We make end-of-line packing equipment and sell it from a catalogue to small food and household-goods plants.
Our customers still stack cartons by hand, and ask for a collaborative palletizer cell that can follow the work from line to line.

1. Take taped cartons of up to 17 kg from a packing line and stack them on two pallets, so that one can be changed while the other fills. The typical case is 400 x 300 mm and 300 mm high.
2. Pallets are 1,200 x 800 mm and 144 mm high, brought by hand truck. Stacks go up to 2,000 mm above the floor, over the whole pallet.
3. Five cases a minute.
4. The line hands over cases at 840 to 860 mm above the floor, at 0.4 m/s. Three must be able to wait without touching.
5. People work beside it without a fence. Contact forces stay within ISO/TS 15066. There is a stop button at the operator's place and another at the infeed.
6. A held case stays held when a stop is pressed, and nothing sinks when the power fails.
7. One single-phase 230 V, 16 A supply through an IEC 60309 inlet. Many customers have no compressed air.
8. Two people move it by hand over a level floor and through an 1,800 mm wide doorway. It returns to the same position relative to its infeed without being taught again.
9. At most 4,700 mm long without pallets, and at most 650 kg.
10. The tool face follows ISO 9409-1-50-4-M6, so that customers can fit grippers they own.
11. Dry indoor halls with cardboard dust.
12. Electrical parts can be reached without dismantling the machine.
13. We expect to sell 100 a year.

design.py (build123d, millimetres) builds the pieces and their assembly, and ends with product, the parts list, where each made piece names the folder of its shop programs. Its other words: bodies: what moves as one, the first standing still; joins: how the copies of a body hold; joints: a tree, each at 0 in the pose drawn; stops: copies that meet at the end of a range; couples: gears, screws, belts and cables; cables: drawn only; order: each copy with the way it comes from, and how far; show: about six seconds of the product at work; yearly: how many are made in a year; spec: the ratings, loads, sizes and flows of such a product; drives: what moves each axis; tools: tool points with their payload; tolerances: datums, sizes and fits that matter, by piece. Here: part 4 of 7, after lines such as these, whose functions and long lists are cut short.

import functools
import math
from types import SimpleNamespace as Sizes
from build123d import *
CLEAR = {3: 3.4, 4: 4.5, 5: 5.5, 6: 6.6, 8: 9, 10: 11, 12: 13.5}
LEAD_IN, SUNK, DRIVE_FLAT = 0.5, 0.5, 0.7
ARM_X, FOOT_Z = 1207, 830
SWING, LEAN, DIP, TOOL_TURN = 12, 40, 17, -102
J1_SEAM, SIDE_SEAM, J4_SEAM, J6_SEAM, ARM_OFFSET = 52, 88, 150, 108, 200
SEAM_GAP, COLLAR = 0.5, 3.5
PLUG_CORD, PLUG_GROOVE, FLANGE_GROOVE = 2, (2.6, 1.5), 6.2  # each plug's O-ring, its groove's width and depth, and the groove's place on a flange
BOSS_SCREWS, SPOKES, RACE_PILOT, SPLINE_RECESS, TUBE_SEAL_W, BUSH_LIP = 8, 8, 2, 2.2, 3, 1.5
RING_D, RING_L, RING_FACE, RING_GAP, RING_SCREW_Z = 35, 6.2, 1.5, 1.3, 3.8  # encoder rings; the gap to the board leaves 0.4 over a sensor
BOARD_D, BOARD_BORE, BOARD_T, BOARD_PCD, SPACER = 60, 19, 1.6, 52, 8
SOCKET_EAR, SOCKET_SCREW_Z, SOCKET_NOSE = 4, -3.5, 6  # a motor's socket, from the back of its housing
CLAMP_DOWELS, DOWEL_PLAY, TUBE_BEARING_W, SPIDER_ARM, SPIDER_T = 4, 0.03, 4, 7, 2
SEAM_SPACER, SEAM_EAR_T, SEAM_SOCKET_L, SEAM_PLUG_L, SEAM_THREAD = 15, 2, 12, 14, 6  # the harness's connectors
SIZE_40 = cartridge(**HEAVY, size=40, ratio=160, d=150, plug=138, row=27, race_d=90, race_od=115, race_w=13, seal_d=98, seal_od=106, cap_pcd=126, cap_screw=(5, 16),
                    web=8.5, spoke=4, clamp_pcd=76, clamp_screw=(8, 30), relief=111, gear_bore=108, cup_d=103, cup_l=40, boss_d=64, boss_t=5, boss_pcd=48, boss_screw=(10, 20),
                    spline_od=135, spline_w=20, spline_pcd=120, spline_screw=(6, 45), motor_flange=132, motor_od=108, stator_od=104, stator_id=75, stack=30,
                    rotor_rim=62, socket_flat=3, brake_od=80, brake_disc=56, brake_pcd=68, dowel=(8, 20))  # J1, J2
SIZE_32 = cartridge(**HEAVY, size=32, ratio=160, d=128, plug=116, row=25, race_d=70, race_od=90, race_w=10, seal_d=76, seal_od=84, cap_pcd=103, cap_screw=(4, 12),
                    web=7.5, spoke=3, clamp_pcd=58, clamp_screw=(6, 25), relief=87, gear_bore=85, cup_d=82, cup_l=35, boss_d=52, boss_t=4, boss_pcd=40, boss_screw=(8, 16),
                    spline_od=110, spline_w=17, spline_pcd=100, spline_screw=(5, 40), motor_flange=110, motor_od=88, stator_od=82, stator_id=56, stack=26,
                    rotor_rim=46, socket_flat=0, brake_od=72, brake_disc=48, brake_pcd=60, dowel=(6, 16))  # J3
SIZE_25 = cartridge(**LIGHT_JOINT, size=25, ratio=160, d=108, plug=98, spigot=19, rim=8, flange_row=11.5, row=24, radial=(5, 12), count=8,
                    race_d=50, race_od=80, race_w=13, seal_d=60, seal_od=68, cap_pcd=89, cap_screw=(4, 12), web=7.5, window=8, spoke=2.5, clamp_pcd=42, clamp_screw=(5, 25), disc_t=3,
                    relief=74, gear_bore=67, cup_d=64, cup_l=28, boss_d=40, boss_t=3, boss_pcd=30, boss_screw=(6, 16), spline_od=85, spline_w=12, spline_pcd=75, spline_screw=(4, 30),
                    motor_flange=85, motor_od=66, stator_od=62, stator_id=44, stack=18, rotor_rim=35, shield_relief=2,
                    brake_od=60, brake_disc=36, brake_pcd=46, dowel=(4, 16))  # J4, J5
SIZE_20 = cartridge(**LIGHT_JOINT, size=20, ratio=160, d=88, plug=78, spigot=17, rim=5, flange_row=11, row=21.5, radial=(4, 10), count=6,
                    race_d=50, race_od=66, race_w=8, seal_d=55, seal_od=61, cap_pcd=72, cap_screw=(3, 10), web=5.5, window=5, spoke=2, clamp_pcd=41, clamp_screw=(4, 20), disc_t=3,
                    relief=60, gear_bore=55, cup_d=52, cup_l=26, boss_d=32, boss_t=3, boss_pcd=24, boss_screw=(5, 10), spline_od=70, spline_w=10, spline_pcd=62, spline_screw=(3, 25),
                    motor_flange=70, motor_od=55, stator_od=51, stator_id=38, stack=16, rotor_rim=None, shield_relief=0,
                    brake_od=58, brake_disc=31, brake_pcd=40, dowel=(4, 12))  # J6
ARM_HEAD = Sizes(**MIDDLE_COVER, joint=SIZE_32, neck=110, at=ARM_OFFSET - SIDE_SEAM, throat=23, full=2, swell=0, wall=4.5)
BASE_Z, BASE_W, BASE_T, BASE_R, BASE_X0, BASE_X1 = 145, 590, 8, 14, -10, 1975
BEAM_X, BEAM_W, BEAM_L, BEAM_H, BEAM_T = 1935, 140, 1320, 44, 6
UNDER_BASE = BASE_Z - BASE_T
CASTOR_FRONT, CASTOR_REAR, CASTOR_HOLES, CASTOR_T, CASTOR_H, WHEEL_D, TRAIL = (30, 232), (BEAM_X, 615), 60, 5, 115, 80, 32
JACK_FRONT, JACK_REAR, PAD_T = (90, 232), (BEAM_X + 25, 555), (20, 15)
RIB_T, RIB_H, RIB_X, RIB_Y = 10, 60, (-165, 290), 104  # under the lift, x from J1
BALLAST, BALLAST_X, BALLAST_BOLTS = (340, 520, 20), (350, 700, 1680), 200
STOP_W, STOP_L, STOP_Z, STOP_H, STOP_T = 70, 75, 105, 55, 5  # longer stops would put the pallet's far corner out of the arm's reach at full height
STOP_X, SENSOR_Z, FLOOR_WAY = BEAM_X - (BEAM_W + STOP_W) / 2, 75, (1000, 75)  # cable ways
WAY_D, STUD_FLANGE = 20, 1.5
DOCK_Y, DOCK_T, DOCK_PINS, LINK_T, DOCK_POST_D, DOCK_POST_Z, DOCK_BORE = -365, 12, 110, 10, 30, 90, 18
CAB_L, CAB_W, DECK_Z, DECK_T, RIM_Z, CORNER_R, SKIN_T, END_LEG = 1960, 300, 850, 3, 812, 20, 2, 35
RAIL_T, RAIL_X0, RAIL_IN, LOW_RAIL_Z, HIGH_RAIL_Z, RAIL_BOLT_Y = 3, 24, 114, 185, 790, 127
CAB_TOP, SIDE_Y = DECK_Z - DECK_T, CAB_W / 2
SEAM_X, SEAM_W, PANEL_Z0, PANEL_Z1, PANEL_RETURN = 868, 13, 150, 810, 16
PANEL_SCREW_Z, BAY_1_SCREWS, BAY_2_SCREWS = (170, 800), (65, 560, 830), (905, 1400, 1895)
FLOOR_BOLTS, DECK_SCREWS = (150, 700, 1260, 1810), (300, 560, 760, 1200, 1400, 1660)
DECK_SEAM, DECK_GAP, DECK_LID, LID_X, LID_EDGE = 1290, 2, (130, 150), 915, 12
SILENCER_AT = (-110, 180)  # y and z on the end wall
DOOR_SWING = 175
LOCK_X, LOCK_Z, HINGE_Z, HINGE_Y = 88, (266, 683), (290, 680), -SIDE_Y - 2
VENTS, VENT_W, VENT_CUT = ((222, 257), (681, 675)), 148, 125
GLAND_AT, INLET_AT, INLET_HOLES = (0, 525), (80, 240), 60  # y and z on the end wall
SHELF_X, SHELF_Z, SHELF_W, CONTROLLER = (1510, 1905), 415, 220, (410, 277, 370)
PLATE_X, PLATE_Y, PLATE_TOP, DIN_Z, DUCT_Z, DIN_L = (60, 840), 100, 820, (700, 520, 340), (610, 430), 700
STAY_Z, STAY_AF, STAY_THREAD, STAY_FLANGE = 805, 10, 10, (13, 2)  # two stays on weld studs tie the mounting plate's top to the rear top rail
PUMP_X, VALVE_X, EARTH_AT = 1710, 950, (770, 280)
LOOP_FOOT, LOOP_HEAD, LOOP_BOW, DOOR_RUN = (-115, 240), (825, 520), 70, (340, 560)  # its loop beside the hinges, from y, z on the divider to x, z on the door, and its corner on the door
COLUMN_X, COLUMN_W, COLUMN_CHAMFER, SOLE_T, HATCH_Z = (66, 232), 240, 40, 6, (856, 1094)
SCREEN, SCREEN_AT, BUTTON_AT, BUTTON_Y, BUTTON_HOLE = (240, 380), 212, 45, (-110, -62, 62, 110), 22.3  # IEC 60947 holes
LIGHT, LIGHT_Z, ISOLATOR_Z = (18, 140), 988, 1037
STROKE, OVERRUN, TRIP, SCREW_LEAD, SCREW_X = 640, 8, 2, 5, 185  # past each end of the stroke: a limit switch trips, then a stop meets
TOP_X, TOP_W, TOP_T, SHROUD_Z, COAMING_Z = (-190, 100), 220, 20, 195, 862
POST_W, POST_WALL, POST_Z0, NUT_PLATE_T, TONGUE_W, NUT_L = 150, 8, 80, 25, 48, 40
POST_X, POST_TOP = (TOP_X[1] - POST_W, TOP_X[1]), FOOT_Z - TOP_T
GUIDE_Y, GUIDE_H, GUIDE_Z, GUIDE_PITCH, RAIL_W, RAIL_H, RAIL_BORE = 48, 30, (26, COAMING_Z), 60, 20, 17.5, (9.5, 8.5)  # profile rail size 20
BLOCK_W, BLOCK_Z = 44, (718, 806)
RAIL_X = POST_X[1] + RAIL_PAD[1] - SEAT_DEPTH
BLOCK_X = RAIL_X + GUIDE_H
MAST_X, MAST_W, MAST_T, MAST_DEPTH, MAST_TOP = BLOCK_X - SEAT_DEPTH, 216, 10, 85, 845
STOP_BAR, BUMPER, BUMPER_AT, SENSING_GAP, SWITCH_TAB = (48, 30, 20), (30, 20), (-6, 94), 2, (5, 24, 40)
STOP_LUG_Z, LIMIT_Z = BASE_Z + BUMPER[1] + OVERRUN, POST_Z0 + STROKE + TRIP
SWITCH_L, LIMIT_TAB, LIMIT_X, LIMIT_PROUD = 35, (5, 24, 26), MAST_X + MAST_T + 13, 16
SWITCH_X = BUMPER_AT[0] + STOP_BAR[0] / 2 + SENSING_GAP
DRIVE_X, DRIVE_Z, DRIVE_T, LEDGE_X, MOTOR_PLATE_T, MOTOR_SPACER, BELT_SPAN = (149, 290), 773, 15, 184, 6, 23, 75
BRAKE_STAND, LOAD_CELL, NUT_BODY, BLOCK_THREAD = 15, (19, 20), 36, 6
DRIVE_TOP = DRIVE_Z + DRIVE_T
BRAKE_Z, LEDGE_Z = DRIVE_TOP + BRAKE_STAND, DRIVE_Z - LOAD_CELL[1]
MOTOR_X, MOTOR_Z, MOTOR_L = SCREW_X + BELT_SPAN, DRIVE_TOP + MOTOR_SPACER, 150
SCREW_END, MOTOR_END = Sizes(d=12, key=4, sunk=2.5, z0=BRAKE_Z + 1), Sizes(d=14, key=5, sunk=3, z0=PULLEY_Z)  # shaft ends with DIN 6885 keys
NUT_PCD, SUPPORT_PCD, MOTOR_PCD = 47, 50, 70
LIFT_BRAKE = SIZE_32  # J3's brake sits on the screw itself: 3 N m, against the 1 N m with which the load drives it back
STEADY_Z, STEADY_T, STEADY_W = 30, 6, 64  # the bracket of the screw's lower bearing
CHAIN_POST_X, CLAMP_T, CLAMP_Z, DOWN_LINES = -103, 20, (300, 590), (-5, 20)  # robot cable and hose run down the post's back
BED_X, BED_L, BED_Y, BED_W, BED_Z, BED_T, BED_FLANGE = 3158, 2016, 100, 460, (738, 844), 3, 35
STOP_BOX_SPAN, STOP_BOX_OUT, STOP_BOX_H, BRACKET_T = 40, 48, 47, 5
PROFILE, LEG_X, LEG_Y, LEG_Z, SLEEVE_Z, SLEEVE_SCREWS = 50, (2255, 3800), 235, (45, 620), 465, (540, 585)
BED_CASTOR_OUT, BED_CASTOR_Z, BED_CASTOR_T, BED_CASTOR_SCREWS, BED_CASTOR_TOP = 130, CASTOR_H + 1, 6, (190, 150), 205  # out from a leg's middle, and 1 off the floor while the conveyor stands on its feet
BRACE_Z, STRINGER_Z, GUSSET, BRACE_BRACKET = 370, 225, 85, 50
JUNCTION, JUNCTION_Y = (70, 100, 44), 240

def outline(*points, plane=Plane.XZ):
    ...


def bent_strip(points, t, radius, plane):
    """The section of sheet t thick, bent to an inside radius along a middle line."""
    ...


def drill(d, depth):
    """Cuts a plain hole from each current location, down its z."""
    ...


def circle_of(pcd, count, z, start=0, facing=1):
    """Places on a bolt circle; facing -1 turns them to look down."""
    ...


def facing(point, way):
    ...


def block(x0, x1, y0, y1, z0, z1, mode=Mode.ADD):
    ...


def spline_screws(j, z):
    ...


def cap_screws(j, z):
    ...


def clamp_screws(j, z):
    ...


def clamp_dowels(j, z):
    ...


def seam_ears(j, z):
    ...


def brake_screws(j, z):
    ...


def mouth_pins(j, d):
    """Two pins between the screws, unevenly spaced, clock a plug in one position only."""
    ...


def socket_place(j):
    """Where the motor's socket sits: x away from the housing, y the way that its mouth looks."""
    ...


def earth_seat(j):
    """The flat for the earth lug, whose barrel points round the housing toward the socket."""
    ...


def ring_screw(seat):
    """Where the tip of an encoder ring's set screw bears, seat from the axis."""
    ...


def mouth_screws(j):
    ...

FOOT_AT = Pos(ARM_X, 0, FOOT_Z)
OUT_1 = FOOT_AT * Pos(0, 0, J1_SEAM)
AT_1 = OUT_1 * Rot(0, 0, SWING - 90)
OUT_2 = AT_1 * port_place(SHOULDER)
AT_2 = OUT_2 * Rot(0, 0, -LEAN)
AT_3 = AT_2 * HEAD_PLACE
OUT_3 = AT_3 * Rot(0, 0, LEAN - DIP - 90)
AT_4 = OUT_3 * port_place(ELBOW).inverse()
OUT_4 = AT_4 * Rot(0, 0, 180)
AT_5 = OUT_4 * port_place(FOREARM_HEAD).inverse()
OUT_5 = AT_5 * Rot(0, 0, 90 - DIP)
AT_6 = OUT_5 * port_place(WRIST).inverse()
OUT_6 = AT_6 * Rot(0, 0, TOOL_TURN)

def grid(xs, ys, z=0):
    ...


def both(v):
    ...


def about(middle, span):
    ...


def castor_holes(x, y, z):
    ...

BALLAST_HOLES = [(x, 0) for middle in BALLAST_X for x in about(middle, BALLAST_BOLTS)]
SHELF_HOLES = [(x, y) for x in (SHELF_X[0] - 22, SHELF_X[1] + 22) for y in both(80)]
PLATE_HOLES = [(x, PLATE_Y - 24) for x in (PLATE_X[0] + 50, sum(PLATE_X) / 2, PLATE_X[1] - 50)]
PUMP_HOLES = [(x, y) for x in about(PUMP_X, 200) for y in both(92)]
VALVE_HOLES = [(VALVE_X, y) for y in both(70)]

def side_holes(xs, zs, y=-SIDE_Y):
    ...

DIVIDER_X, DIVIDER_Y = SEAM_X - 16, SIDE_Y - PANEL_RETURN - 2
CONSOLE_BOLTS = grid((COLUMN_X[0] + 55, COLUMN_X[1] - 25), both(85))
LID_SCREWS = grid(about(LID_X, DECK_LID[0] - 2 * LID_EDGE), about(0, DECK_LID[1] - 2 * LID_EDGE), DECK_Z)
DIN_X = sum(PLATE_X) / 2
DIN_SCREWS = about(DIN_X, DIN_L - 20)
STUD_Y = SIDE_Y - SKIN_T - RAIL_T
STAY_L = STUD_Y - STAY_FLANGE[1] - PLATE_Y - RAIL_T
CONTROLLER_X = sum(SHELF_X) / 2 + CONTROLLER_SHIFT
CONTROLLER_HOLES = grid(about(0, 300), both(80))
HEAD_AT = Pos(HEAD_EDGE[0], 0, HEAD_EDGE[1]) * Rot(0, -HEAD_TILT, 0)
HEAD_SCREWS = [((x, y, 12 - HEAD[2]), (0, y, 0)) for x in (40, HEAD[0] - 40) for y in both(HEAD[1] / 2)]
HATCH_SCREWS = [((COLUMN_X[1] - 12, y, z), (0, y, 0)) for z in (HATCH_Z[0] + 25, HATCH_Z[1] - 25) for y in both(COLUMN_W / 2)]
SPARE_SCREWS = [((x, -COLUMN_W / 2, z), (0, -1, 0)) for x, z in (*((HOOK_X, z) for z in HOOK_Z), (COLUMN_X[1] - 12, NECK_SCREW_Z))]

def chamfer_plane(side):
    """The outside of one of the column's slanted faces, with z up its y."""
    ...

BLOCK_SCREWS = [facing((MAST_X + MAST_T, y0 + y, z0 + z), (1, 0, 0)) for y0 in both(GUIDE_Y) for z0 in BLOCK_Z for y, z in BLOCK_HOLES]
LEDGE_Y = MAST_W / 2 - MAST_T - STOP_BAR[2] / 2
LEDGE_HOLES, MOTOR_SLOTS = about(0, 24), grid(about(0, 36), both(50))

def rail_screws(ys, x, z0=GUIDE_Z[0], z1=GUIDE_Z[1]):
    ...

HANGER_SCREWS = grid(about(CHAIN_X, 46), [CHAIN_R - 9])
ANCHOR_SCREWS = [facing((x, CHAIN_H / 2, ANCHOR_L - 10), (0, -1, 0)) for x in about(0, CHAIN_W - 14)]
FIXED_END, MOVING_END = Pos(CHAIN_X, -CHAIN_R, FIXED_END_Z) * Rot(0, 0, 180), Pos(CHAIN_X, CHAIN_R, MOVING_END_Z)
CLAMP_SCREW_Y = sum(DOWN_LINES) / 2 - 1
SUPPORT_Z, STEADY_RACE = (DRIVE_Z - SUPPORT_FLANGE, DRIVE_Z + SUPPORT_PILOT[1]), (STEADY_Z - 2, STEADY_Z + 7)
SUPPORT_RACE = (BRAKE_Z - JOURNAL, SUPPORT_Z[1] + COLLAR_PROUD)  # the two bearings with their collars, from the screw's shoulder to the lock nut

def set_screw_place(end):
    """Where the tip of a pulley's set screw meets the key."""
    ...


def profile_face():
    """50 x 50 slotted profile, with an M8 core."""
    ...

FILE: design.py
def make_bar(length):
    with BuildPart() as part:
        extrude(profile_face(), length / 2, both=True)
        with Locations((0, 0, length / 2), facing((0, 0, -length / 2), (0, 0, -1))):
            drill(8, 24)
    return part.part


def make_leg(stringer):
    with BuildPart() as part:
        extrude(Plane.XY.offset(LEG_Z[0]) * profile_face(), LEG_Z[1] - LEG_Z[0])
        with Locations(facing((0, 0, LEG_Z[0]), (0, 0, -1))):
            drill(8, 30)
        with Locations(facing((0, -PROFILE / 2, BRACE_Z), (0, -1, 0)), *[facing((PROFILE / 2, 0, STRINGER_Z), (1, 0, 0))] * stringer):
            drill(CLEAR[8], PROFILE + 1)
    return part.part


def make_leg_sleeve():
    side = (PROFILE + BED_T) / 2
    with BuildPart() as part:
        extrude(bent_strip([(-side - 0.3, 8), (-side - 0.3, -side), (side + 0.3, -side), (side + 0.3, 8)], BED_T, BED_T, Plane.XY.offset(SLEEVE_Z)), BED_Z[0] - SLEEVE_Z, dir=(0, 0, 1))
        with Locations(*side_holes([0], SLEEVE_SCREWS, -side - BED_T / 2)):
            drill(CLEAR[6], BED_T + 1)
    return part.part


def make_castor_bracket():
    """Stands out from a leg, and carries a castor beside its foot; z from the floor."""
    t, face = BED_CASTOR_T, -PROFILE / 2
    with BuildPart() as part:
        extrude(bent_strip([(face - t / 2, BED_CASTOR_TOP), (face - t / 2, BED_CASTOR_Z + t / 2), (-BED_CASTOR_OUT - 40, BED_CASTOR_Z + t / 2)], t, 1.5 * t, Plane.YZ), 40, both=True)
        with Locations(*side_holes([0], BED_CASTOR_SCREWS, face - t)):
            drill(CLEAR[6], t + 1)
        with Locations(*castor_holes(0, -BED_CASTOR_OUT, BED_CASTOR_Z + t)):
            drill(CLEAR[8], t + 1)
    return part.part


def make_slot_nut():
    """z = 0 is the profile's face."""
    with BuildPart() as part:
        extrude(outline((-9.5, -4), (9.5, -4), (9.5, -8.5), (6, -11), (-6, -11), (-9.5, -8.5)), 10, both=True)
        with Locations((0, 0, -4)):
            drill(6, 8)
    return part.part


def gusset_holes(size):
    """On the two profiles' faces, with y along their slots."""
    return [Pos(size - 25, 0, 0) * Rot(0, 0, 90), Pos(0, 0, size - 25) * Rot(0, 90, 0) * Rot(0, 0, 90)]


def make_gusset(size):
    with BuildPart() as part:
        extrude(outline((0, 0), (size, 0), (size, 8), (8, size), (0, size)), 20, both=True)
        extrude(outline((6, 6), (size + 5, 6), (6, size + 5)), 15, both=True, mode=Mode.SUBTRACT)
        with Locations(*(at * Pos(0, 0, 6) for at in gusset_holes(size))):
            drill(CLEAR[6], 7)
    return part.part


def make_photo_eye():
    with BuildPart() as part:
        block(-10, 32, -12, 12, 0, 3)
        block(12, 32, -12, 12, 3, 32)
        with Locations((0, 0, 3)):
            drill(CLEAR[6], 4)
        with Locations(facing((22, -12, 22), (0, -1, 0))):
            drill(11, 1)
    return part.part


def make_junction_box():
    """z = 0 is its back, on the bed's first tie."""
    length, width, depth = JUNCTION
    with BuildPart() as part:
        with BuildSketch():
            RectangleRounded(length, width, 6)
        extrude(amount=depth)
        block(-10, 10, 0, -width / 2 - 22, 0, 3)
        with Locations((0, -width / 2 - 11, 3)):
            drill(CLEAR[6], 4)
    return part.part


STOP_BOX_SCREWS = grid(about(STOP_BOX_OUT, 48), [0])


def make_stop_bracket():
    """Lies on the bed's flange, and carries the stop box beside it."""
    with BuildPart() as part:
        with BuildSketch():
            with Locations((STOP_BOX_OUT - 12, 0)):
                RectangleRounded(92, 68, 8)
            with Locations(*grid([0], about(0, STOP_BOX_SPAN))):
                Circle(CLEAR[6] / 2, mode=Mode.SUBTRACT)
            with Locations(*STOP_BOX_SCREWS):
                Circle(CLEAR[4] / 2, mode=Mode.SUBTRACT)
            with Locations((STOP_BOX_OUT, 0)):
                Circle(8, mode=Mode.SUBTRACT)
        extrude(amount=BRACKET_T)
    return part.part


def make_stop_box():
    with BuildPart() as part:
        with BuildSketch():
            with Locations((STOP_BOX_OUT, 0)):
                RectangleRounded(68, 68, 8)
        extrude(amount=STOP_BOX_H)
        with Locations(*(facing(p, (0, 0, -1)) for p in STOP_BOX_SCREWS)):
            drill(4, 10)
    return part.part


# ================================================================ layout: where each copy stands, what carries it, and the step that puts it there
places, bodies, joins, order, joints, couples, drives = {}, {"frame": []}, [], [], [], [], []
HERE, UP, DOWN, FRONT, BACK, LEFT, RIGHT = Location(), (0, 0, 1), (0, 0, -1), (0, -1, 0), (0, 1, 0), (-1, 0, 0), (1, 0, 0)
FAR_SIDE = Pos(CAB_L, 0, 0) * Rot(0, 0, 180)


def numbers(vector):
    return [round(v, 5) + 0 for v in Vector(vector)]


def point(at, x=0, y=0, z=0):
    return (at * Pos(x, y, z)).position


def way(at, local=UP):
    return point(at, *local) - at.position


def place(piece, body, at=HERE):
    places.setdefault(piece, []).append(at if isinstance(at, Location) else Pos(at))
    name = f"{piece}-{len(places[piece])}"
    bodies.setdefault(body, []).append(name)
    return name


def put(steps, copies, source=None, travel=0, **words):
    steps.append({"put": list(copies), **({"from": numbers(source), "travel": travel} if source is not None else {}), **words})


def fit(steps, piece, body, at=HERE, source=None, travel=60, on=None, by=None, **words):
    """Places one copy, brings it in from source, and joins it to the copies in on."""
    name = place(piece, body, at)
    put(steps, [name], source, travel, **words)
    joins.extend([name, other, by] for other in ([on] if isinstance(on, str) else on or []))
    return name


def fit_unit(steps, parts, source, travel):
    """The parts of one bought unit go in together."""
    names = [place(*part) for part in parts]
    put(steps, names, source, travel)
    return names


def screw(steps, head, m, length, body, spots, then=None):
    """Screws that look the same way go in one step; then is their way out from under what stands over them."""
    batches = {}
    for at in (s if isinstance(s, Location) else Pos(s) for s in spots):
        batches.setdefault(tuple(numbers(way(at))), []).append(place(f"{head} screw M{m}x{length}", body, at))
    for source, names in batches.items():
        if then:
            put(steps, names, path=[numbers(Vector(source) * (length + 5)), numbers(then)])
        else:
            put(steps, names, source, length + 5)


def mount(steps, parts, panel_t, m, travel=60):
    """A round unit goes through its hole, and a ring nut behind the panel holds it."""
    _, body, at = parts[0]
    names = fit_unit(steps, parts, way(at), travel)
    fit(steps, f"Ring nut M{m}", body, at * Pos(0, 0, -panel_t) * Rot(180, 0, 0), way(at, DOWN), travel)
    return names


def aside(name, steps):
    order.append({"group": name, "steps": steps})
    return ["@" + name]


def hinge(name, on, moves, at, **words):
    joints.append({"name": name, "type": "hinge", "on": on, "moves": moves, "at": numbers(at.position), "axis": numbers(way(at)), **words})


def weld(steps, piece, at, source, on, body="frame", travel=60):
    return fit(steps, piece, body, at, source, travel, on, "weld")


def behind(at, t):
    """The far side of a wall t thick, looking away from it."""
    return (at if isinstance(at, Location) else Pos(at)) * Pos(0, 0, -t) * Rot(180, 0, 0)


def nuts(steps, m, spots, t, body="frame"):
    for at in (behind(spot, t) for spot in spots):
        fit(steps, f"Nut M{m}", body, at, way(at), 15)


def weld_nuts(steps, m, spots, t, on):
    for at in (behind(spot, t) for spot in spots):
        weld(steps, f"Weld nut M{m}", at, way(at), on, travel=15)


# Each lug's barrel points along its stud's -x.
EARTH_STUDS = {"chassis": Pos(790, 20, BASE_Z), "divider": Plane((DIVIDER_X - SKIN_T / 2, -105, 450), x_dir=UP, z_dir=LEFT).location,
               "door": Plane((790, SKIN_T - SIDE_Y, 450), x_dir=UP, z_dir=BACK).location, "deck": Plane((600, -70, CAB_TOP), x_dir=LEFT, z_dir=DOWN).location,
               "console": Plane((170, COLUMN_W / 2 - SKIN_T, 940), x_dir=UP, z_dir=FRONT).location, "lift": Plane((ARM_X - 75, 40, POST_TOP), x_dir=RIGHT, z_dir=DOWN).location}
LUG_STACK = (("Lock washer", 0), ("Earth lug", 0.6), ("Nut M5", 1.6))


ARM_LUG_STACK, ARM_LUG_MOUTH = (("Arm lock washer", 0), ("Arm earth lug", 0.4), ("Button screw M3x6", 1)), (-11.4, 0, 2.1)


def earth_screw(steps, body, at):
    for piece, z in ARM_LUG_STACK:
        fit(steps, piece, body, at * Pos(0, 0, z), way(at), 20)


def earth(steps, stud, on, body="frame"):
    at = EARTH_STUDS[stud]
    weld(steps, "Earth stud", at, way(at), on, body, 20)
    for piece, z in LUG_STACK:
        fit(steps, piece, body, at * Pos(0, 0, STUD_FLANGE + z), way(at), 20)


# ---------------------------------------------------------------- chassis
LIFT_AT = Pos(ARM_X, 0, 0)
# place, the pad's piece and thickness, and the way that the pedal points
CASTORS = [(Pos(x, side * y, top), f"{end} castor pad", t, turn)
           for end, (x, y), top, t, turns in (("Front", CASTOR_FRONT, UNDER_BASE, PAD_T[0], (180, 180)), ("Rear", CASTOR_REAR, UNDER_BASE - BEAM_T, PAD_T[1], (-90, 90)))
           for side, turn in zip((-1, 1), turns)]


def lay_chassis():
    steps = []
    chassis = fit(steps, "Chassis", "frame")
    beam = weld(steps, "Cross beam", Pos(BEAM_X, 0, UNDER_BASE), DOWN, chassis, travel=120)
    for y in both(DOCK_Y):
        weld(steps, "Dock sleeve", Pos(BEAM_X, y, 0), DOWN, beam)
    for (at, piece, t, _), under in zip(CASTORS, (chassis, chassis, beam, beam)):
        weld(steps, piece, at * Pos(0, 0, -t / 2) * Rot(180 * (at.position.Y < 0), 0, 0), DOWN, under, travel=120)
    ribs = [weld(steps, "Cross rib", LIFT_AT * Pos(x, 0, UNDER_BASE), DOWN, chassis, travel=120) for x in RIB_X]
    for y in (RIB_Y, -RIB_Y - RIB_T):
        weld(steps, "Long rib", LIFT_AT * Pos(0, y, UNDER_BASE), DOWN, [chassis, *ribs], travel=120)
    weld(steps, "Steady bracket", LIFT_AT, DOWN, ribs[1], travel=120)
    milled = []
    mast = fit(milled, "Mast", "frame", LIFT_AT)
    for y in both(LEDGE_Y):
        weld(milled, "Drive ledge", LIFT_AT * Pos(LEDGE_X, y, LEDGE_Z), UP, mast, travel=130)
    weld(milled, "Limit tab", LIFT_AT * Pos(MAST_X + MAST_T, TONGUE_W / 2 + SENSING_GAP + LIMIT_PROUD, LIMIT_Z) * Rot(90, 0, 0), RIGHT, mast, travel=100)
    put(steps, aside("mast", milled), UP, 60)
    joins.append([mast, chassis, "weld"])
    weld(steps, "Chain post", LIFT_AT, UP, chassis)
    weld(steps, "Switch tab", LIFT_AT * Pos(SWITCH_X + 10, BUMPER_AT[1], 0), UP, chassis)
    stops = [Pos(STOP_X, side * BASE_W / 2, STOP_Z) * Rot(0, 0, 90 + 90 * side) for side in (-1, 1)]
    for at in stops:
        weld(steps, "Pallet stop", at, LEFT, chassis, travel=100)
    earth(steps, "chassis", chassis)
    put(order, aside("chassis", steps))
    for at in (Pos(*FLOOR_WAY, BASE_Z), *(facing((STOP_X, y, SENSOR_Z), (0, -y, 0)) for y in both(BASE_W / 2 - BASE_T))):
        fit(order, "Grommet", "frame", at, way(at), 20, chassis, "snap")
    for x in BALLAST_X:
        fit(order, "Ballast", "frame", Pos(x, 0, UNDER_BASE), DOWN, 120)
    screw(order, "Cap", 12, 25, "frame", [(x, y, BASE_Z) for x, y in BALLAST_HOLES])
    for at in stops:
        fit(order, "Pallet sensor", "frame", at, UP, 60)
        screw(order, "Button", 5, 10, "frame", [at * Pos(x, 15 - STOP_L, 4) for x in both(12)])
    for k, (pad, _, t, turn) in enumerate(CASTORS, 1):
        at = pad * Pos(0, 0, -t)
        fork = at * Rot(0, 0, 180)
        axle = fork * Pos(TRAIL, 0, WHEEL_D / 2 - CASTOR_H) * Rot(90, 0, 0)
        fit_unit(order, [("Castor plate", "frame", at * Rot(0, 0, turn)), ("Castor fork", "frame", fork), ("Castor wheel", f"castor wheel {k}", axle)], DOWN, 130)
        hinge(f"castor wheel {k}", "frame", f"castor wheel {k}", axle)
        screw(order, "Button", 8, 16, "frame", [at * facing(p, DOWN) for p in castor_holes(0, 0, -CASTOR_T)], then=(0, 0, -120))
    for (pad, _, t, _), (x, y) in zip(CASTORS, (JACK_FRONT, JACK_FRONT, JACK_REAR, JACK_REAR)):
        foot, at = [], Pos(x, math.copysign(y, pad.position.Y), 0)
        fit(foot, "Levelling foot", "frame", at)
        fit(foot, "Nut M12", "frame", behind(at * Pos(0, 0, pad.position.Z), t), UP, 50)
        put(order, aside(f"levelling foot {len(places['Levelling foot'])}", foot), DOWN, 150)
    return chassis


# ---------------------------------------------------------------- lift
SCREW_AT, MOTOR_AT = LIFT_AT * Pos(SCREW_X, 0, 0), LIFT_AT * Pos(MOTOR_X, 0, 0)
# each limit switch's sensing face, how far it stands out of its wall, and that wall's thickness; the lower sees the lug go by, the upper the nut plate's tongue
LIMITS = [(LIFT_AT * facing((SWITCH_X, BUMPER_AT[1], STOP_LUG_Z - TRIP), LEFT), 10, SWITCH_TAB[0]),
          (LIFT_AT * facing((LIMIT_X, TONGUE_W / 2 + SENSING_GAP, LIMIT_Z), FRONT), LIMIT_PROUD, LIMIT_TAB[0])]
LIFT_BRAKE_AT = SCREW_AT * Pos(0, 0, BRAKE_Z - LIFT_BRAKE.wall_1)
LOAD_CELLS = [LIFT_AT * Pos(LEDGE_X + x, y, LEDGE_Z) for x in LEDGE_HOLES for y in both(LEDGE_Y)]  # the drive plate stands on them, so they weigh all that hangs on the screw


def lay_brake(steps, j, at, case, rotor, length=None):
    """Body and disc slide on together, and come off with three screws."""
    fit_unit(steps, [(f"Brake {j.size}", case, at), (f"Brake disc {j.size}", rotor, at)], way(at), 45)
    screw(steps, "Cap", j.brake_screw[0], length or j.brake_screw[1], case, [at * p for p in brake_screws(j, j.brake_1 - j.brake_screw[0] - 1.5)])


def lay_pulley(steps, piece, body, at, end):
    pulley = fit(steps, piece, body, at, UP, 40)
    fit(steps, "Set screw", body, at * set_screw_place(end) * Pos(0, 0, 8), FRONT, 100)
    return pulley


def lay_lift_drive():
    steps = []
    motor = fit_unit(steps, [("Lift motor", "frame", MOTOR_AT), ("Lift motor shaft", "lift motor", MOTOR_AT)], None, 0)
    fit(steps, "Motor plate", "frame", MOTOR_AT * Pos(0, 0, MOTOR_Z), UP, 40)
    screw(steps, "Cap", 5, 14, "frame", [MOTOR_AT * p for p in circle_of(MOTOR_PCD, 4, MOTOR_Z - 8, 45, facing=-1)], then=(0, 0, -MOTOR_L))
    fit(steps, "Motor key", "lift motor", MOTOR_AT, FRONT, 70)
    small = lay_pulley(steps, "Motor pulley", "lift motor", MOTOR_AT, MOTOR_END)
    mounted = aside("lift motor", steps)
    steps = []
    fit(steps, "Drive plate", "frame", LIFT_AT * Pos(0, 0, DRIVE_Z))
    fit_unit(steps, [("Screw support", "frame", SCREW_AT), ("Support race", "lift screw", SCREW_AT)], DOWN, 40)
    screw(steps, "Cap", 5, 20, "frame", [SCREW_AT * p for p in circle_of(SUPPORT_PCD, 4, SUPPORT_Z[0] + 6, 45, facing=-1)])
    nut, spindle = fit_unit(steps, [("Ball nut", "lift", SCREW_AT), ("Ball screw", "lift screw", SCREW_AT)], DOWN, 100)
    fit(steps, "Screw lock nut", "lift screw", SCREW_AT * Pos(0, 0, SUPPORT_RACE[1]), UP, 60)
    fit(steps, "Brake stand", "frame", SCREW_AT * Pos(0, 0, DRIVE_TOP), UP, 60)
    fit(steps, "Screw key", "lift screw", SCREW_AT, FRONT, 100)
    fit(steps, "Lift brake hub", "lift screw", SCREW_AT, UP, 45)
    lay_brake(steps, LIFT_BRAKE, LIFT_BRAKE_AT, "frame", "lift screw", 35)
    large = lay_pulley(steps, "Screw pulley", "lift screw", SCREW_AT, SCREW_END)
    put(steps, [place("Motor spacer", "frame", MOTOR_AT * Pos(x, y, DRIVE_TOP)) for x, y, _ in MOTOR_SLOTS], UP, 45)
    put(steps, mounted, RIGHT, 80)
    seats = [MOTOR_AT * Pos(x, y, MOTOR_Z + MOTOR_PLATE_T) for x, y, _ in MOTOR_SLOTS]
    put(steps, [place("Washer M6", "frame", at) for at in seats], UP, 30)
    screw(steps, "Cap", 6, 45, "frame", [at * Pos(0, 0, 1.6) for at in seats])
    belt = fit(steps, "Lift belt", "frame", SCREW_AT, in_place="threaded")  # it is laid over the pulleys with the motor slid in
    couples.append({"follows": "lift screw", "drive": "lift", "ratio": -360 / SCREW_LEAD, "between": [spindle, nut], "unit": True})
    couples.append({"follows": "lift motor", "drive": "lift screw", "between": [small, large], "belt": belt})
    drives.append({"joint": "lift", "by": motor, "rated": 2600, "peak": 7000, "speed": 120, "brake": True})  # 1.27 N m x 2 through a 5 mm lead
    return aside("lift drive", steps), spindle

def lay_lift(chassis):
    steps = []
    column = fit(steps, "Lift column", "lift", LIFT_AT)
    tongue = weld(steps, "Nut plate", LIFT_AT * Pos(0, 0, POST_Z0), DOWN, column, "lift")
    stub = weld(steps, "Column stub", LIFT_AT, DOWN, tongue, "lift")
    lug = weld(steps, "Stop lug", LIFT_AT * Pos(BUMPER_AT[0], POST_W / 2, STOP_LUG_Z), BACK, column, "lift")
    plate = weld(steps, "Adapter plate", FOOT_AT, UP, column, "lift")
    earth(steps, "lift", plate, "lift")
    for piece, z0, z1, on in (("Shroud", SHROUD_Z, POST_TOP, [plate, column]), ("Coaming", FOOT_Z, COAMING_Z, [plate])):
        for turn, source in ((0, BACK), (180, FRONT)):
            on = [*on, weld(steps, piece, LIFT_AT * Pos(0, 0, (z0 + z1) / 2) * Rot(turn, 0, 0), source, on, "lift", 120)]
    for y in both(GUIDE_Y):
        weld(steps, "Rail pad", LIFT_AT * Pos(0, y, 0), RIGHT, [column, stub], "lift", 120)
    for y in both(GUIDE_Y):
        fit(steps, "Guide rail", "lift", LIFT_AT * Pos(0, y, 0), RIGHT, 120)
    screw(steps, "Cap", 5, 20, "lift", [LIFT_AT * p for p in rail_screws(both(GUIDE_Y), RAIL_X + RAIL_H - RAIL_BORE[1])])
    for rail, y in zip(("Guide rail-1", "Guide rail-2"), both(GUIDE_Y)):
        caps = [place("Rail cap", "lift", LIFT_AT * p) for p in rail_screws([y], RAIL_X + RAIL_H)]
        put(steps, caps, RIGHT, 100)
        joins.extend([cap, rail, "press"] for cap in caps)
    for z in BLOCK_Z:
        put(steps, [place("Guide block", "frame", LIFT_AT * Pos(0, y, z)) for y in both(GUIDE_Y)], UP, 200)
    hanger = []
    fit(hanger, "Chain hanger", "lift", LIFT_AT)
    fit(hanger, "Chain end", "lift", LIFT_AT * MOVING_END, FRONT, 50)
    screw(hanger, "Button", 5, 10, "lift", [LIFT_AT * MOVING_END * p * Pos(0, 0, 4) for p in ANCHOR_SCREWS])
    put(steps, aside("chain hanger", hanger), DOWN, POST_TOP)
    screw(steps, "Button", 6, 25, "lift", [FOOT_AT * Pos(p) for p in HANGER_SCREWS])
    slide = aside("lift column", steps)

    for k, (at, proud, t) in enumerate(LIMITS, 1):
        steps = []
        fit(steps, "Proximity switch", "frame", at)
        fit(steps, "Switch nut", "frame", at * Pos(0, 0, -proud), way(at), 25)
        put(order, aside(f"limit switch {k}", steps), path=[numbers(way(at) * 30), [0, 0, DECK_Z]])
        put(order, [place("Switch nut", "frame", behind(at, proud + t))], path=[numbers(way(at, DOWN) * (SWITCH_L - proud - t + 2)), [0, 0, DECK_Z]])
    bumper = fit(order, "Lift bumper", "frame", LIFT_AT * Pos(*BUMPER_AT, BASE_Z), UP, 20)
    fit(order, "Chain end", "frame", LIFT_AT * FIXED_END, UP, 60)
    screw(order, "Button", 5, 10, "frame", [LIFT_AT * FIXED_END * p * Pos(0, 0, 4) for p in ANCHOR_SCREWS])
    put(order, [place("Line clamp", "frame", LIFT_AT * Pos(CHAIN_POST_X, 0, z)) for z in CLAMP_Z], RIGHT, 30)
    screw(order, "Cap", 5, 25, "frame", [LIFT_AT * facing((CHAIN_POST_X + CLAMP_T, CLAMP_SCREW_Y, z), RIGHT) for z in CLAMP_Z])
    put(order, slide, path=[[0, 0, STROKE + 4], [-130, 0, 0]])
    put(order, [place("Washer M5", "frame", LIFT_AT * p) for p in BLOCK_SCREWS], RIGHT, MAST_DEPTH)
    screw(order, "Cap", 5, 14, "frame", [LIFT_AT * p * Pos(0, 0, 1) for p in BLOCK_SCREWS], then=(MAST_DEPTH, 0, 0))
    put(order, [place("Load cell", "frame", at) for at in LOAD_CELLS], UP, 110)
    drive, spindle = lay_lift_drive()
    put(order, drive, path=[[0, 0, 130], [150, 0, 0]])
    screw(order, "Cap", 8, 25, "frame", [at * Pos(0, 0, LOAD_CELL[1] + DRIVE_T) for at in LOAD_CELLS], then=(0, 0, 45))
    put(order, [place("Cap screw M6x25", "lift", SCREW_AT * p) for p in circle_of(NUT_PCD, 4, POST_Z0 + 10, 45)], path=[[0, 0, 130], [120, 0, 0]])
    _, race = fit_unit(order, [("Screw steady", "frame", SCREW_AT), ("Steady race", "lift screw", SCREW_AT)], DOWN, 60)
    joins.append([race, spindle, "press"])
    screw(order, "Cap", 5, 10, "frame", [SCREW_AT * p for p in circle_of(SUPPORT_PCD, 4, STEADY_Z - 4, 45, facing=-1)])
    joints.append({"name": "lift", "type": "slide", "on": "frame", "moves": "lift", "at": [ARM_X + BLOCK_X, 0, sum(BLOCK_Z) / 2], "axis": UP, "range": [-OVERRUN, STROKE + OVERRUN]})
    hinge("lift screw", "frame", "lift screw", SCREW_AT * Pos(0, 0, DRIVE_Z))
    hinge("lift motor", "frame", "lift motor", MOTOR_AT * Pos(0, 0, MOTOR_Z))
    return [{"joint": "lift", "at": -OVERRUN, "between": [lug, bumper]}, {"joint": "lift", "at": STROKE + OVERRUN, "between": [tongue, "Mast-1"]}]


# ---------------------------------------------------------------- switchgear, pump and controller
# piece, rail, x, and its width, height and depth
SWITCHGEAR = [("PLC", 0, 200, (130, 100, 85)), ("Safety controller", 0, 340, (72, 100, 115)), ("Network switch", 0, 420, (40, 100, 80)), ("Roller drive", 0, 500, (50, 100, 70)),
              ("Roller drive", 0, 560, (50, 100, 70)), ("Roller drive", 0, 620, (50, 100, 70)), ("Power supply", 1, 180, (86, 124, 125)), ("Contactor", 1, 300, (45, 78, 90)),
              ("Contactor", 1, 355, (45, 78, 90)), ("Pump contactor", 1, 410, (45, 58, 75)), ("Load amplifier", 1, 620, (45, 100, 110)),
              ("Lift amplifier", 1, 700, (60, 130, 128)), ("Braking resistor", 0, 760, (70, 100, 80)), ("Mains filter", 2, 170, (60, 100, 70)),
              *(("Breaker", 2, x, (36, 86, 72)) for x in range(260, 421, 40)), ("Terminal strip", 2, 600, (240, 60, 60))]
MODULES = {piece: size for piece, _, _, size in SWITCHGEAR}


def on_plate(x, z):
    return Pos(x, PLATE_Y, z) * Rot(90, 0, 0)


def lay_contents():
    steps = []
    fit(steps, "Mounting plate", "frame")
    rails = [fit(steps, "DIN rail", "frame", on_plate(DIN_X, z), FRONT, 50) for z in DIN_Z]
    put(steps, [place("Wiring duct", "frame", on_plate(DIN_X, z)) for z in DUCT_Z], FRONT, 50)
    for piece, z in LUG_STACK[:2]:
        fit(steps, piece, "frame", on_plate(*EARTH_AT) * Pos(0, 0, z), FRONT, 20)
    holes = [*((on_plate(x, z), t) for x in DIN_SCREWS for zs, t in ((DIN_Z, 1), (DUCT_Z, 2)) for z in zs), (on_plate(*EARTH_AT), LUG_STACK[2][1])]
    screw(steps, "Button", 5, 10, "frame", [at * Pos(0, 0, t) for at, t in holes])
    nuts(steps, 5, [at for at, _ in holes], RAIL_T)
    for piece, rail, x, _ in SWITCHGEAR:
        fit(steps, piece, "frame", on_plate(x, DIN_Z[rail]), FRONT, 70, rails[rail], "clamp")
    put(order, aside("mounting plate", steps), UP, 30)
    screw(order, "Cap", 6, 10, "frame", [(x, y, BASE_Z + RAIL_T) for x, y in PLATE_HOLES], then=(0, -200, 50))
    fit(order, "Valve unit", "frame", Pos(VALVE_X, 0, BASE_Z), UP, 30)
    screw(order, "Cap", 6, 12, "frame", [(x, y, BASE_Z + 5) for x, y in VALVE_HOLES])
    fit(order, "Controller shelf", "frame", HERE, UP, 30)
    screw(order, "Cap", 6, 10, "frame", [(x, y, BASE_Z + RAIL_T) for x, y in SHELF_HOLES])


# ---------------------------------------------------------------- cabinet, deck and console
DIVIDER_CLIP = Plane((DIVIDER_X - SKIN_T / 2, *LOOP_FOOT), x_dir=UP, z_dir=LEFT).location
DOOR_CLIPS = [Plane((x, SKIN_T - SIDE_Y, z), x_dir=along, z_dir=BACK).location
              for (x, z), along in ((LOOP_HEAD, UP), (((LOOP_HEAD[0] + DOOR_RUN[0]) / 2, DOOR_RUN[1]), LEFT), ((DOOR_RUN[0], (DOOR_RUN[1] + VENTS[0][1]) / 2), DOWN))]


def lay_cabinet():
    steps, rails = [], []
    divider = fit(steps, "Divider", "frame")
    for at, xs in ((HERE, BAY_2_SCREWS), (FAR_SIDE, [CAB_L - x for x in BAY_1_SCREWS + BAY_2_SCREWS])):
        for piece, z in zip(("Floor rail", "Top rail"), PANEL_SCREW_Z):
            nutted = []
            rails.append(fit(nutted, piece, "frame", at))
            weld_nuts(nutted, 5, [at * p for p in side_holes(xs, [z])], SKIN_T + RAIL_T, rails[-1])
            weld_nuts(nutted, 6, [at * Pos(x, -RAIL_BOLT_Y, CAB_TOP) for x in DECK_SCREWS if piece == "Top rail"], RAIL_T, rails[-1])
            put(steps, aside(f"rail {len(rails)}", nutted), way(at, FRONT), 60)
            joins.append([rails[-1], divider, "weld"])
    for side, pair in ((-1, rails[:2]), (1, rails[2:])):
        weld(steps, "Lane guard", LIFT_AT * Pos(0, side * (RAIL_IN + SKIN_T / 2), 0), RIGHT, pair, travel=900)
    weld(steps, "End wall", HERE, LEFT, rails)
    weld(steps, "Gland wall", FAR_SIDE, RIGHT, rails)
    for z in HINGE_Z:
        weld(steps, "Hinge pin", Pos(SEAM_X, HINGE_Y, z), FRONT, divider)
    earth(steps, "divider", divider)
    for at in side_holes(DIN_SCREWS, [STAY_Z], STUD_Y - STAY_FLANGE[1]):
        fit(steps, "Stay stud", "frame", at, on=rails[-1], by="weld", path=[[0, -STAY_L, 0], [0, 0, 80]])
        fit(steps, "Plate stay", "frame", at, path=[[0, -STAY_L, 0], [0, 0, 80]])
    put(order, aside("cabinet body", steps), UP, 760)
    fit(order, "Cable clip", "frame", DIVIDER_CLIP, LEFT, 20, divider, "glue")
    for side in (1, -1):
        put(order, [place("Cap screw M6x10", "frame", p) for p in grid(FLOOR_BOLTS, [side * RAIL_BOLT_Y], BASE_Z + RAIL_T)], path=[[0, 0, 55], [0, side * 60, 0]])
    screw(order, "Cap", 6, 10, "frame", [on_plate(x, STAY_Z) for x in DIN_SCREWS], then=(0, 0, 80))
    mount(order, [("Cable gland", "frame", facing((CAB_L, *GLAND_AT), RIGHT))], SKIN_T, 32, 30)
    outlet = facing((CAB_L, *SILENCER_AT), RIGHT)
    fit(order, "Exhaust silencer", "frame", outlet, RIGHT, 20)
    fit(order, "Ring nut M22", "frame", behind(outlet, SKIN_T), path=[[-12, 0, 0], [0, 30, 0], [0, 0, DECK_Z]])
    inlet = Plane((CAB_L, *INLET_AT), x_dir=BACK, z_dir=RIGHT).location
    holes = [inlet * Pos(p) for p in grid(about(0, INLET_HOLES), about(0, INLET_HOLES))]
    fit(order, "Mains inlet", "frame", inlet, RIGHT, 30)
    screw(order, "Button", 5, 12, "frame", [at * Pos(0, 0, 5) for at in holes])
    nuts(order, 5, holes, SKIN_T)
    fit(order, "Arm controller", "frame", Pos(CONTROLLER_X, 0, SHELF_Z), FRONT, 320)
    screw(order, "Cap", 6, 12, "frame", [facing((CONTROLLER_X + x, y, SHELF_Z - RAIL_T), DOWN) for x, y, _ in CONTROLLER_HOLES])
    fit(order, "Vacuum pump", "frame", Pos(PUMP_X, 0, BASE_Z), path=[[0, 0, 45], [0, -300, 0]])
    for side in (1, -1):
        put(order, [place("Cap screw M6x14", "frame", (x, y, BASE_Z + 8)) for x, y in PUMP_HOLES if y * side > 0], path=[[0, 0, 55], [0, side * 100, 0]])
    lay_door()

    steps = []
    deck = fit(steps, "Deck", "frame")
    weld(steps, "Deck rim", HERE, DOWN, deck)
    weld_nuts(steps, 4, LID_SCREWS, DECK_T, deck)
    earth(steps, "deck", deck)
    put(steps, lay_console(), UP, 40)
    screw(steps, "Cap", 6, 10, "frame", [facing((x, y, CAB_TOP), DOWN) for x, y, _ in CONSOLE_BOLTS])
    put(order, aside("deck", steps), UP, 80)
    steps = []
    weld(steps, "Deck rim", FAR_SIDE, DOWN, fit(steps, "Drive cover", "frame"))
    put(order, aside("drive cover", steps), UP, 80)
    screw(order, "Button", 6, 12, "frame", grid(DECK_SCREWS, both(RAIL_BOLT_Y), DECK_Z))
    fit(order, "Deck lid", "frame", Pos(LID_X, 0, DECK_Z), UP, 20)
    screw(order, "Button", 4, 10, "frame", [Pos(p) * Pos(0, 0, SKIN_T) for p in LID_SCREWS])

    for piece, at, xs in (("Perforated panel", HERE, BAY_2_SCREWS), ("Short rear panel", FAR_SIDE, [CAB_L - x for x in BAY_1_SCREWS]), ("Long rear panel", FAR_SIDE, [CAB_L - x for x in BAY_2_SCREWS])):
        fit(order, piece, "frame", at, way(at, FRONT), 40)
        screw(order, "Button", 5, 10, "frame", [at * p for p in side_holes(xs, PANEL_SCREW_Z)])


def on_door(x, z):
    return Pos(x, -SIDE_Y, z) * Rot(90, 0, 0)


def lay_door():
    steps = []
    door = fit(steps, "Door", "door")
    for z in HINGE_Z:
        weld(steps, "Hinge socket", Pos(SEAM_X, HINGE_Y, z), RIGHT, door, "door")
    earth(steps, "door", door, "door")
    for piece, (x, z) in zip(("Filter fan", "Outlet filter"), VENTS):
        fit(steps, piece, "door", on_door(x, z), FRONT, 80, door, "clamp")
    fit(steps, "Rating plate", "door", on_door(98, 753), FRONT, 10, door, "glue")
    for at in DOOR_CLIPS:
        fit(steps, "Cable clip", "door", at, BACK, 20, door, "glue")
    locks = [mount(steps, [("Lock body", "door", on_door(LOCK_X, z))], SKIN_T, 22, 30)[0] for z in LOCK_Z]
    put(order, aside("door", steps), UP, 30, turn={"at": [SEAM_X, HINGE_Y, 0], "axis": UP, "angle": 90})
    for k, (lock, z) in enumerate(zip(locks, LOCK_Z), 1):
        cam = fit(order, "Lock cam", f"lock {k}", on_door(LOCK_X, z), path=[[0, 60, 0], [0, 0, DECK_Z - z + 30]])
        hinge(f"lock {k}", "door", f"lock {k}", on_door(LOCK_X, z), range=[0, 90], holds_by=[cam, lock])
    hinge("door", "frame", "door", Pos(SEAM_X, HINGE_Y, HINGE_Z[0]), range=[0, DOOR_SWING], after={"lock 1": 90, "lock 2": 90}, holds_by="hand")


def lay_console():
    steps = []
    column = fit(steps, "Console column", "frame")
    weld_nuts(steps, 4, [facing(*p) for p in HATCH_SCREWS + SPARE_SCREWS], SKIN_T, column)
    earth(steps, "console", column)
    weld(steps, "Console sole", Pos(0, 0, DECK_Z), DOWN, column)
    back = weld(steps, "Console back", HERE, RIGHT, column)
    tray = weld(steps, "Head tray", HEAD_AT, way(HEAD_AT), [column, back])
    weld_nuts(steps, 4, [HEAD_AT * facing(*p) for p in HEAD_SCREWS], 2 * SKIN_T, tray)
    for side in (1, -1):
        fit(steps, "Light strip", "frame", chamfer_plane(side).location * Pos(0, LIGHT_Z, 0), chamfer_plane(side).z_dir, 20, column, "clamp")
    on_front = lambda z: Plane((COLUMN_X[0], 0, z), x_dir=FRONT, z_dir=LEFT).location
    mount(steps, [(piece, "frame", on_front(ISOLATOR_Z)) for piece in ("Isolator", "Isolator handle")], SKIN_T, 22, 200)
    fit(steps, "Console plate", "frame", on_front(DECK_Z + 47), LEFT, 10, column, "glue")
    face = []
    head, out = fit(face, "Console head", "frame", HEAD_AT), way(HEAD_AT)
    screen, glass = fit_unit(face, [(piece, "frame", HEAD_AT * Pos(SCREEN_AT, 0, 0)) for piece in ("Touch panel", "Touch glass")], out, 60)
    button = HEAD_AT * Pos(BUTTON_AT, 0, 0)
    joins.extend([[screen, head, "clamp"], [glass, screen, "glue"]])
    mount(face, [("Stop button", "frame", button), ("Stop mushroom", "frame", button * Pos(0, 0, 4))], SKIN_T, 22, 110)
    for y in BUTTON_Y:
        mount(face, [("Push button", "frame", HEAD_AT * Pos(BUTTON_AT, y, 0))], SKIN_T, 22, 110)
    put(steps, aside("console head", face), out, 120)
    screw(steps, "Button", 4, 8, "frame", [HEAD_AT * facing(*p) for p in HEAD_SCREWS])
    fit(steps, "Console hatch", "frame", HERE, RIGHT, 40)
    screw(steps, "Button", 4, 8, "frame", [*(facing(*p) * Pos(0, 0, SKIN_T) for p in HATCH_SCREWS), *(facing(*p) for p in SPARE_SCREWS)])
    return aside("console", steps)


# ---------------------------------------------------------------- arm
# name, size, seam on the motor's and on the output's side, the links there, half of the range, its middle from the pose, rated and peak torque, speed
# Rated: the motor through its reducer at 65 to 75 %, within the reducer's limit on average torque; peak: its limit on starting and stopping.
AXES = [("J1", SIZE_40, AT_1, OUT_1, "shoulder", "lift", 180, -SWING, 500, 840, 80), ("J2", SIZE_40, AT_2, OUT_2, "upper arm", "shoulder", 180, LEAN, 500, 840, 80),
        ("J3", SIZE_32, AT_3, OUT_3, "upper arm", "elbow", 270, DIP, 225, 459, 120), ("J4", SIZE_25, AT_4, OUT_4, "elbow", "forearm", 190, 0, 87, 229, 112),
        ("J5", SIZE_25, AT_5, OUT_5, "forearm", "wrist", 180, DIP - 90, 87, 229, 90), ("J6", SIZE_20, AT_6, OUT_6, "wrist", "hand", 225, -90 - TOOL_TURN, 60, 120, 112)]
# The motors of J1 and J4 turn their sockets to the link's open port, the others to the heel's hatch.
MOTOR_PLACES = {name: at * Rot(0, 0, 180 * (name in ("J1", "J4"))) for name, _, at, *_ in AXES}
FLIP = Rot(0, 180, 0)
# The harness is in lengths, one to each cartridge's tube. Each is threaded on the bench with its crimped contacts bare (2.5 across), and they click into their housings afterwards.
# The lengths meet in a connector on the flanges of J2, J3 and J4 and in one in the upper arm
SEAMS = {name: out * Pos(0, 0, -j.web - SEAM_SPACER) * FLIP for name, j, _, out, *_ in AXES[1:4]}
LINE_SOCKET_X = 190
LINE_SOCKET_AT = AT_3 * facing((LINE_SOCKET_X, 25, ARM_HEAD.at), RIGHT)


def lay_encoder_ring(steps, piece, body, at, source, seat):
    """One set screw holds it, so that board and brake come off behind it."""
    fit(steps, piece, body, at, source, 25)
    fit(steps, "Ring screw", body, at * ring_screw(seat) * Pos(0, 0, 4), way(at, FRONT), 70)


# Every screw and pin of the joints, the covers, the gripper and the lift goes in with thread-locking sealant, which also shuts its hole.
def lay_cartridge(name, j, at, out, case, output, half_range, middle, rated, peak, speed):
    rotor, n, front, rear, back = f"{name} rotor", j.size, way(at, DOWN), way(at), MOTOR_PLACES[name]
    steps = []
    shaft = fit(steps, f"Rotor shaft {n}", rotor, at)
    magnets = fit(steps, f"Rotor {n}", rotor, at, rear, 80, shaft, "glue")
    outer_rings = []
    for z, source in ((j.shield_1, front), (j.wall_0, rear)):
        inner, outer = fit_unit(steps, [(f"Bearing {j.ball} inner", rotor, at * Pos(0, 0, z)), (f"Bearing {j.ball} outer", case, at * Pos(0, 0, z))], source, 45)
        joins.append([inner, shaft, "press"])
        outer_rings.append(outer)
    spinning = aside(rotor, steps)
    steps = []
    housing = fit(steps, f"Motor housing {n}", case, back)
    stator = fit(steps, f"Stator {n}", case, at, front, 50, housing, "glue")
    put(steps, spinning, front, 90)
    shield = fit(steps, f"Front shield {n}", case, at, front, 45)
    fit(steps, f"Shaft seal {j.frame}", case, at * Pos(0, 0, j.seal_1) * FLIP, front, 35, shield, "press")
    generator = fit(steps, f"Wave generator {n}", rotor, at, front, 30, shaft, "glue")
    fit(steps, f"Tube seal {j.frame}", rotor, at * Pos(0, 0, j.spline_0 + 1.5) * FLIP, front, 10, generator, "press")
    joins.extend([ring, seat, "glue"] for ring, seat in zip(outer_rings, (shield, housing)))
    motor = aside(f"{name} motor", steps)
    steps = []
    disc = fit(steps, f"Clamp disc {n}", output, out)
    dowels = [place(f"Clamp dowel {n}", output, out * p) for p in clamp_dowels(j, j.race_0 + RACE_PILOT + j.dowel[1] / 2)]
    put(steps, dowels, front, 25)
    joins.extend([dowel, disc, "press"] for dowel in dowels)
    fit_unit(steps, [(f"Roller bearing {n} outer", case, at), (f"Roller bearing {n} inner", output, out)], front, 30)
    bearing = aside(f"{name} bearing", steps)
    steps = []
    fit(steps, f"Gear housing {n}", case, at)
    fit(steps, f"Plug seal {n}", case, at * Pos(0, 0, j.case_groove), front, 40)
    put(steps, bearing, front, 30)
    cap = fit(steps, f"Bearing cap {n}", case, at, front, 20)
    screw(steps, "Sunk", *j.cap_screw, case, [at * p for p in cap_screws(j, SEAM_GAP)])
    fit(steps, f"Lip seal {n}", case, at * Pos(0, 0, 1), front, 15, cap, "press")
    flange = fit(steps, f"Torque flange {n}", output, out, front, 40)
    screw(steps, "Cap", *j.clamp_screw, output, [out * p for p in clamp_screws(j, -j.web)])
    fit(steps, f"Plug seal {n}", output, out * Pos(0, 0, -FLANGE_GROOVE), front, 25)
    fit(steps, f"Gauge ring {n}", output, out, front, 25, flange, "glue")
    cup = fit(steps, f"Flexspline {n}", output, out, rear, 40)
    screw(steps, "Cap", *j.boss_screw, output, [out * p for p in circle_of(j.boss_pcd, BOSS_SCREWS, j.cup_0 + j.boss_t)])
    tube = fit(steps, f"Cable tube {n}", output, out, rear, 80, flange, "glue")
    fit(steps, f"Circular spline {n}", case, at, rear, 130)
    put(steps, motor, rear, 130)
    screw(steps, "Cap", *j.spline_screw, case, [at * p for p in spline_screws(j, j.shield_1 + j.plate_t)])
    fit(steps, f"Brake hub {j.frame}", rotor, at * Pos(0, 0, j.wall_1), rear, 45, shaft, "glue")
    lay_brake(steps, j, back, case, rotor)
    lay_encoder_ring(steps, f"Motor encoder {j.frame}", rotor, at * Pos(0, 0, j.board_0 - RING_GAP) * FLIP, rear, j.shaft_end / 2 - DRIVE_FLAT)
    put(steps, [place("Board spacer", case, back * p) for p in circle_of(BOARD_PCD, 3, j.brake_1)], rear, 25)
    fit(steps, "Joint board", case, back * Pos(0, 0, j.board_0), rear, 20)
    lay_encoder_ring(steps, f"Output encoder {j.frame}", output, back * Pos(0, 0, j.ring_0) * Rot(0, 0, 90), rear, j.tube_d / 2)
    put(steps, [place("Board spacer", case, back * p) for p in circle_of(BOARD_PCD, 3, j.board_0 + BOARD_T)], rear, 25)
    seat = back * Pos(0, 0, j.spider_0)  # the spider centres itself on the tube before its screws are tightened
    spider = fit(steps, f"Tube spider {j.frame}", case, seat, rear, 20)
    inner, outer = fit_unit(steps, [(f"Tube bearing {j.frame} inner", output, seat), (f"Tube bearing {j.frame} outer", case, seat)], rear, 20)
    joins.extend([[inner, tube, "press"], [outer, spider, "glue"]])
    screw(steps, "Button", 3, 6, case, [back * p for p in circle_of(BOARD_PCD, 3, j.spider_0 + SPIDER_T)])
    for end, source in ((Pos(0, 0, j.end), rear), (Pos(0, 0, -j.web) * FLIP, front)):
        fit(steps, f"Tube bush {j.frame}", output, out * end, source, 30, tube, "press")
    seat, kind = back * socket_place(j), {"large": "Motor", "small": "Wrist motor"}[j.frame]
    socket = fit(steps, f"{kind} socket", case, seat, way(seat, RIGHT), 40)
    screw(steps, "Button", 3, 10, case, [seat * facing((SOCKET_EAR, 0, SOCKET_SCREW_Z), RIGHT)])
    earth_screw(steps, case, back * earth_seat(j))
    fit(steps, f"{kind} plug", case, seat, way(seat, BACK), 70, socket, "snap")
    if name in SEAMS:
        put(steps, [place("Seam spacer", output, out * p) for p in seam_ears(j, -j.web)], front, 30)
        fit(steps, f"Seam socket {j.frame}", output, SEAMS[name], front, 20)
        screw(steps, "Button", 3, 6, output, [out * p for p in seam_ears(j, -j.web - SEAM_SPACER - SEAM_EAR_T)])
        fit(steps, f"Seam plug {j.frame}", output, SEAMS[name], front, 20)
    case_moves = name in ("J1", "J2")
    hinge(name, *((output, case) if case_moves else (case, output)), at, range=[middle - half_range, middle + half_range])
    hinge(rotor, case, rotor, at * Pos(0, 0, j.hub_1))
    couples.append({"follows": rotor, "drive": name, "ratio": j.ratio if case_moves else -j.ratio, "between": [generator, cup], "unit": True})
    drives.append({"joint": name, "by": [stator, magnets], "rated": rated, "peak": peak, "speed": speed, "brake": True})
    return aside(f"{name} cartridge", steps)


def lay_pins(steps, j, body, spots, casting):
    for at in spots:
        fit(steps, f"Clocking pin {j.radial[0]}", body, at * Pos(0, 0, -j.pin_l), way(at), j.pin_l + 5, casting, "press")

def lay_link(piece, body, axes, band=None):
    steps = []
    casting = fit(steps, piece, body, axes[0][2])
    if piece == "Upper arm":
        pair = []
        fit(pair, "Line socket", body, LINE_SOCKET_AT)
        fit(pair, "Seam plug small", body, LINE_SOCKET_AT, way(LINE_SOCKET_AT), 20)
        put(steps, aside("line connector", pair), path=[numbers(way(AT_3, LEFT) * (LINE_SOCKET_X + 10)), numbers(way(AT_3, DOWN) * ARM_OFFSET)])
    for axis in axes:
        j, at = axis[1:3]
        put(steps, lay_cartridge(*axis), way(at, DOWN), j.end + 10)
        lay_pins(steps, j, body, [at * p for p in mouth_pins(j, j.d - 2 * SUNK)], casting)
        screw(steps, "Sunk", *j.radial, body, [at * p for p in mouth_screws(j)])
    if band:
        fit(steps, band, body, at, way(at, DOWN), 100, casting, "press")  # it holds by its own stretch
    return aside(body, steps)
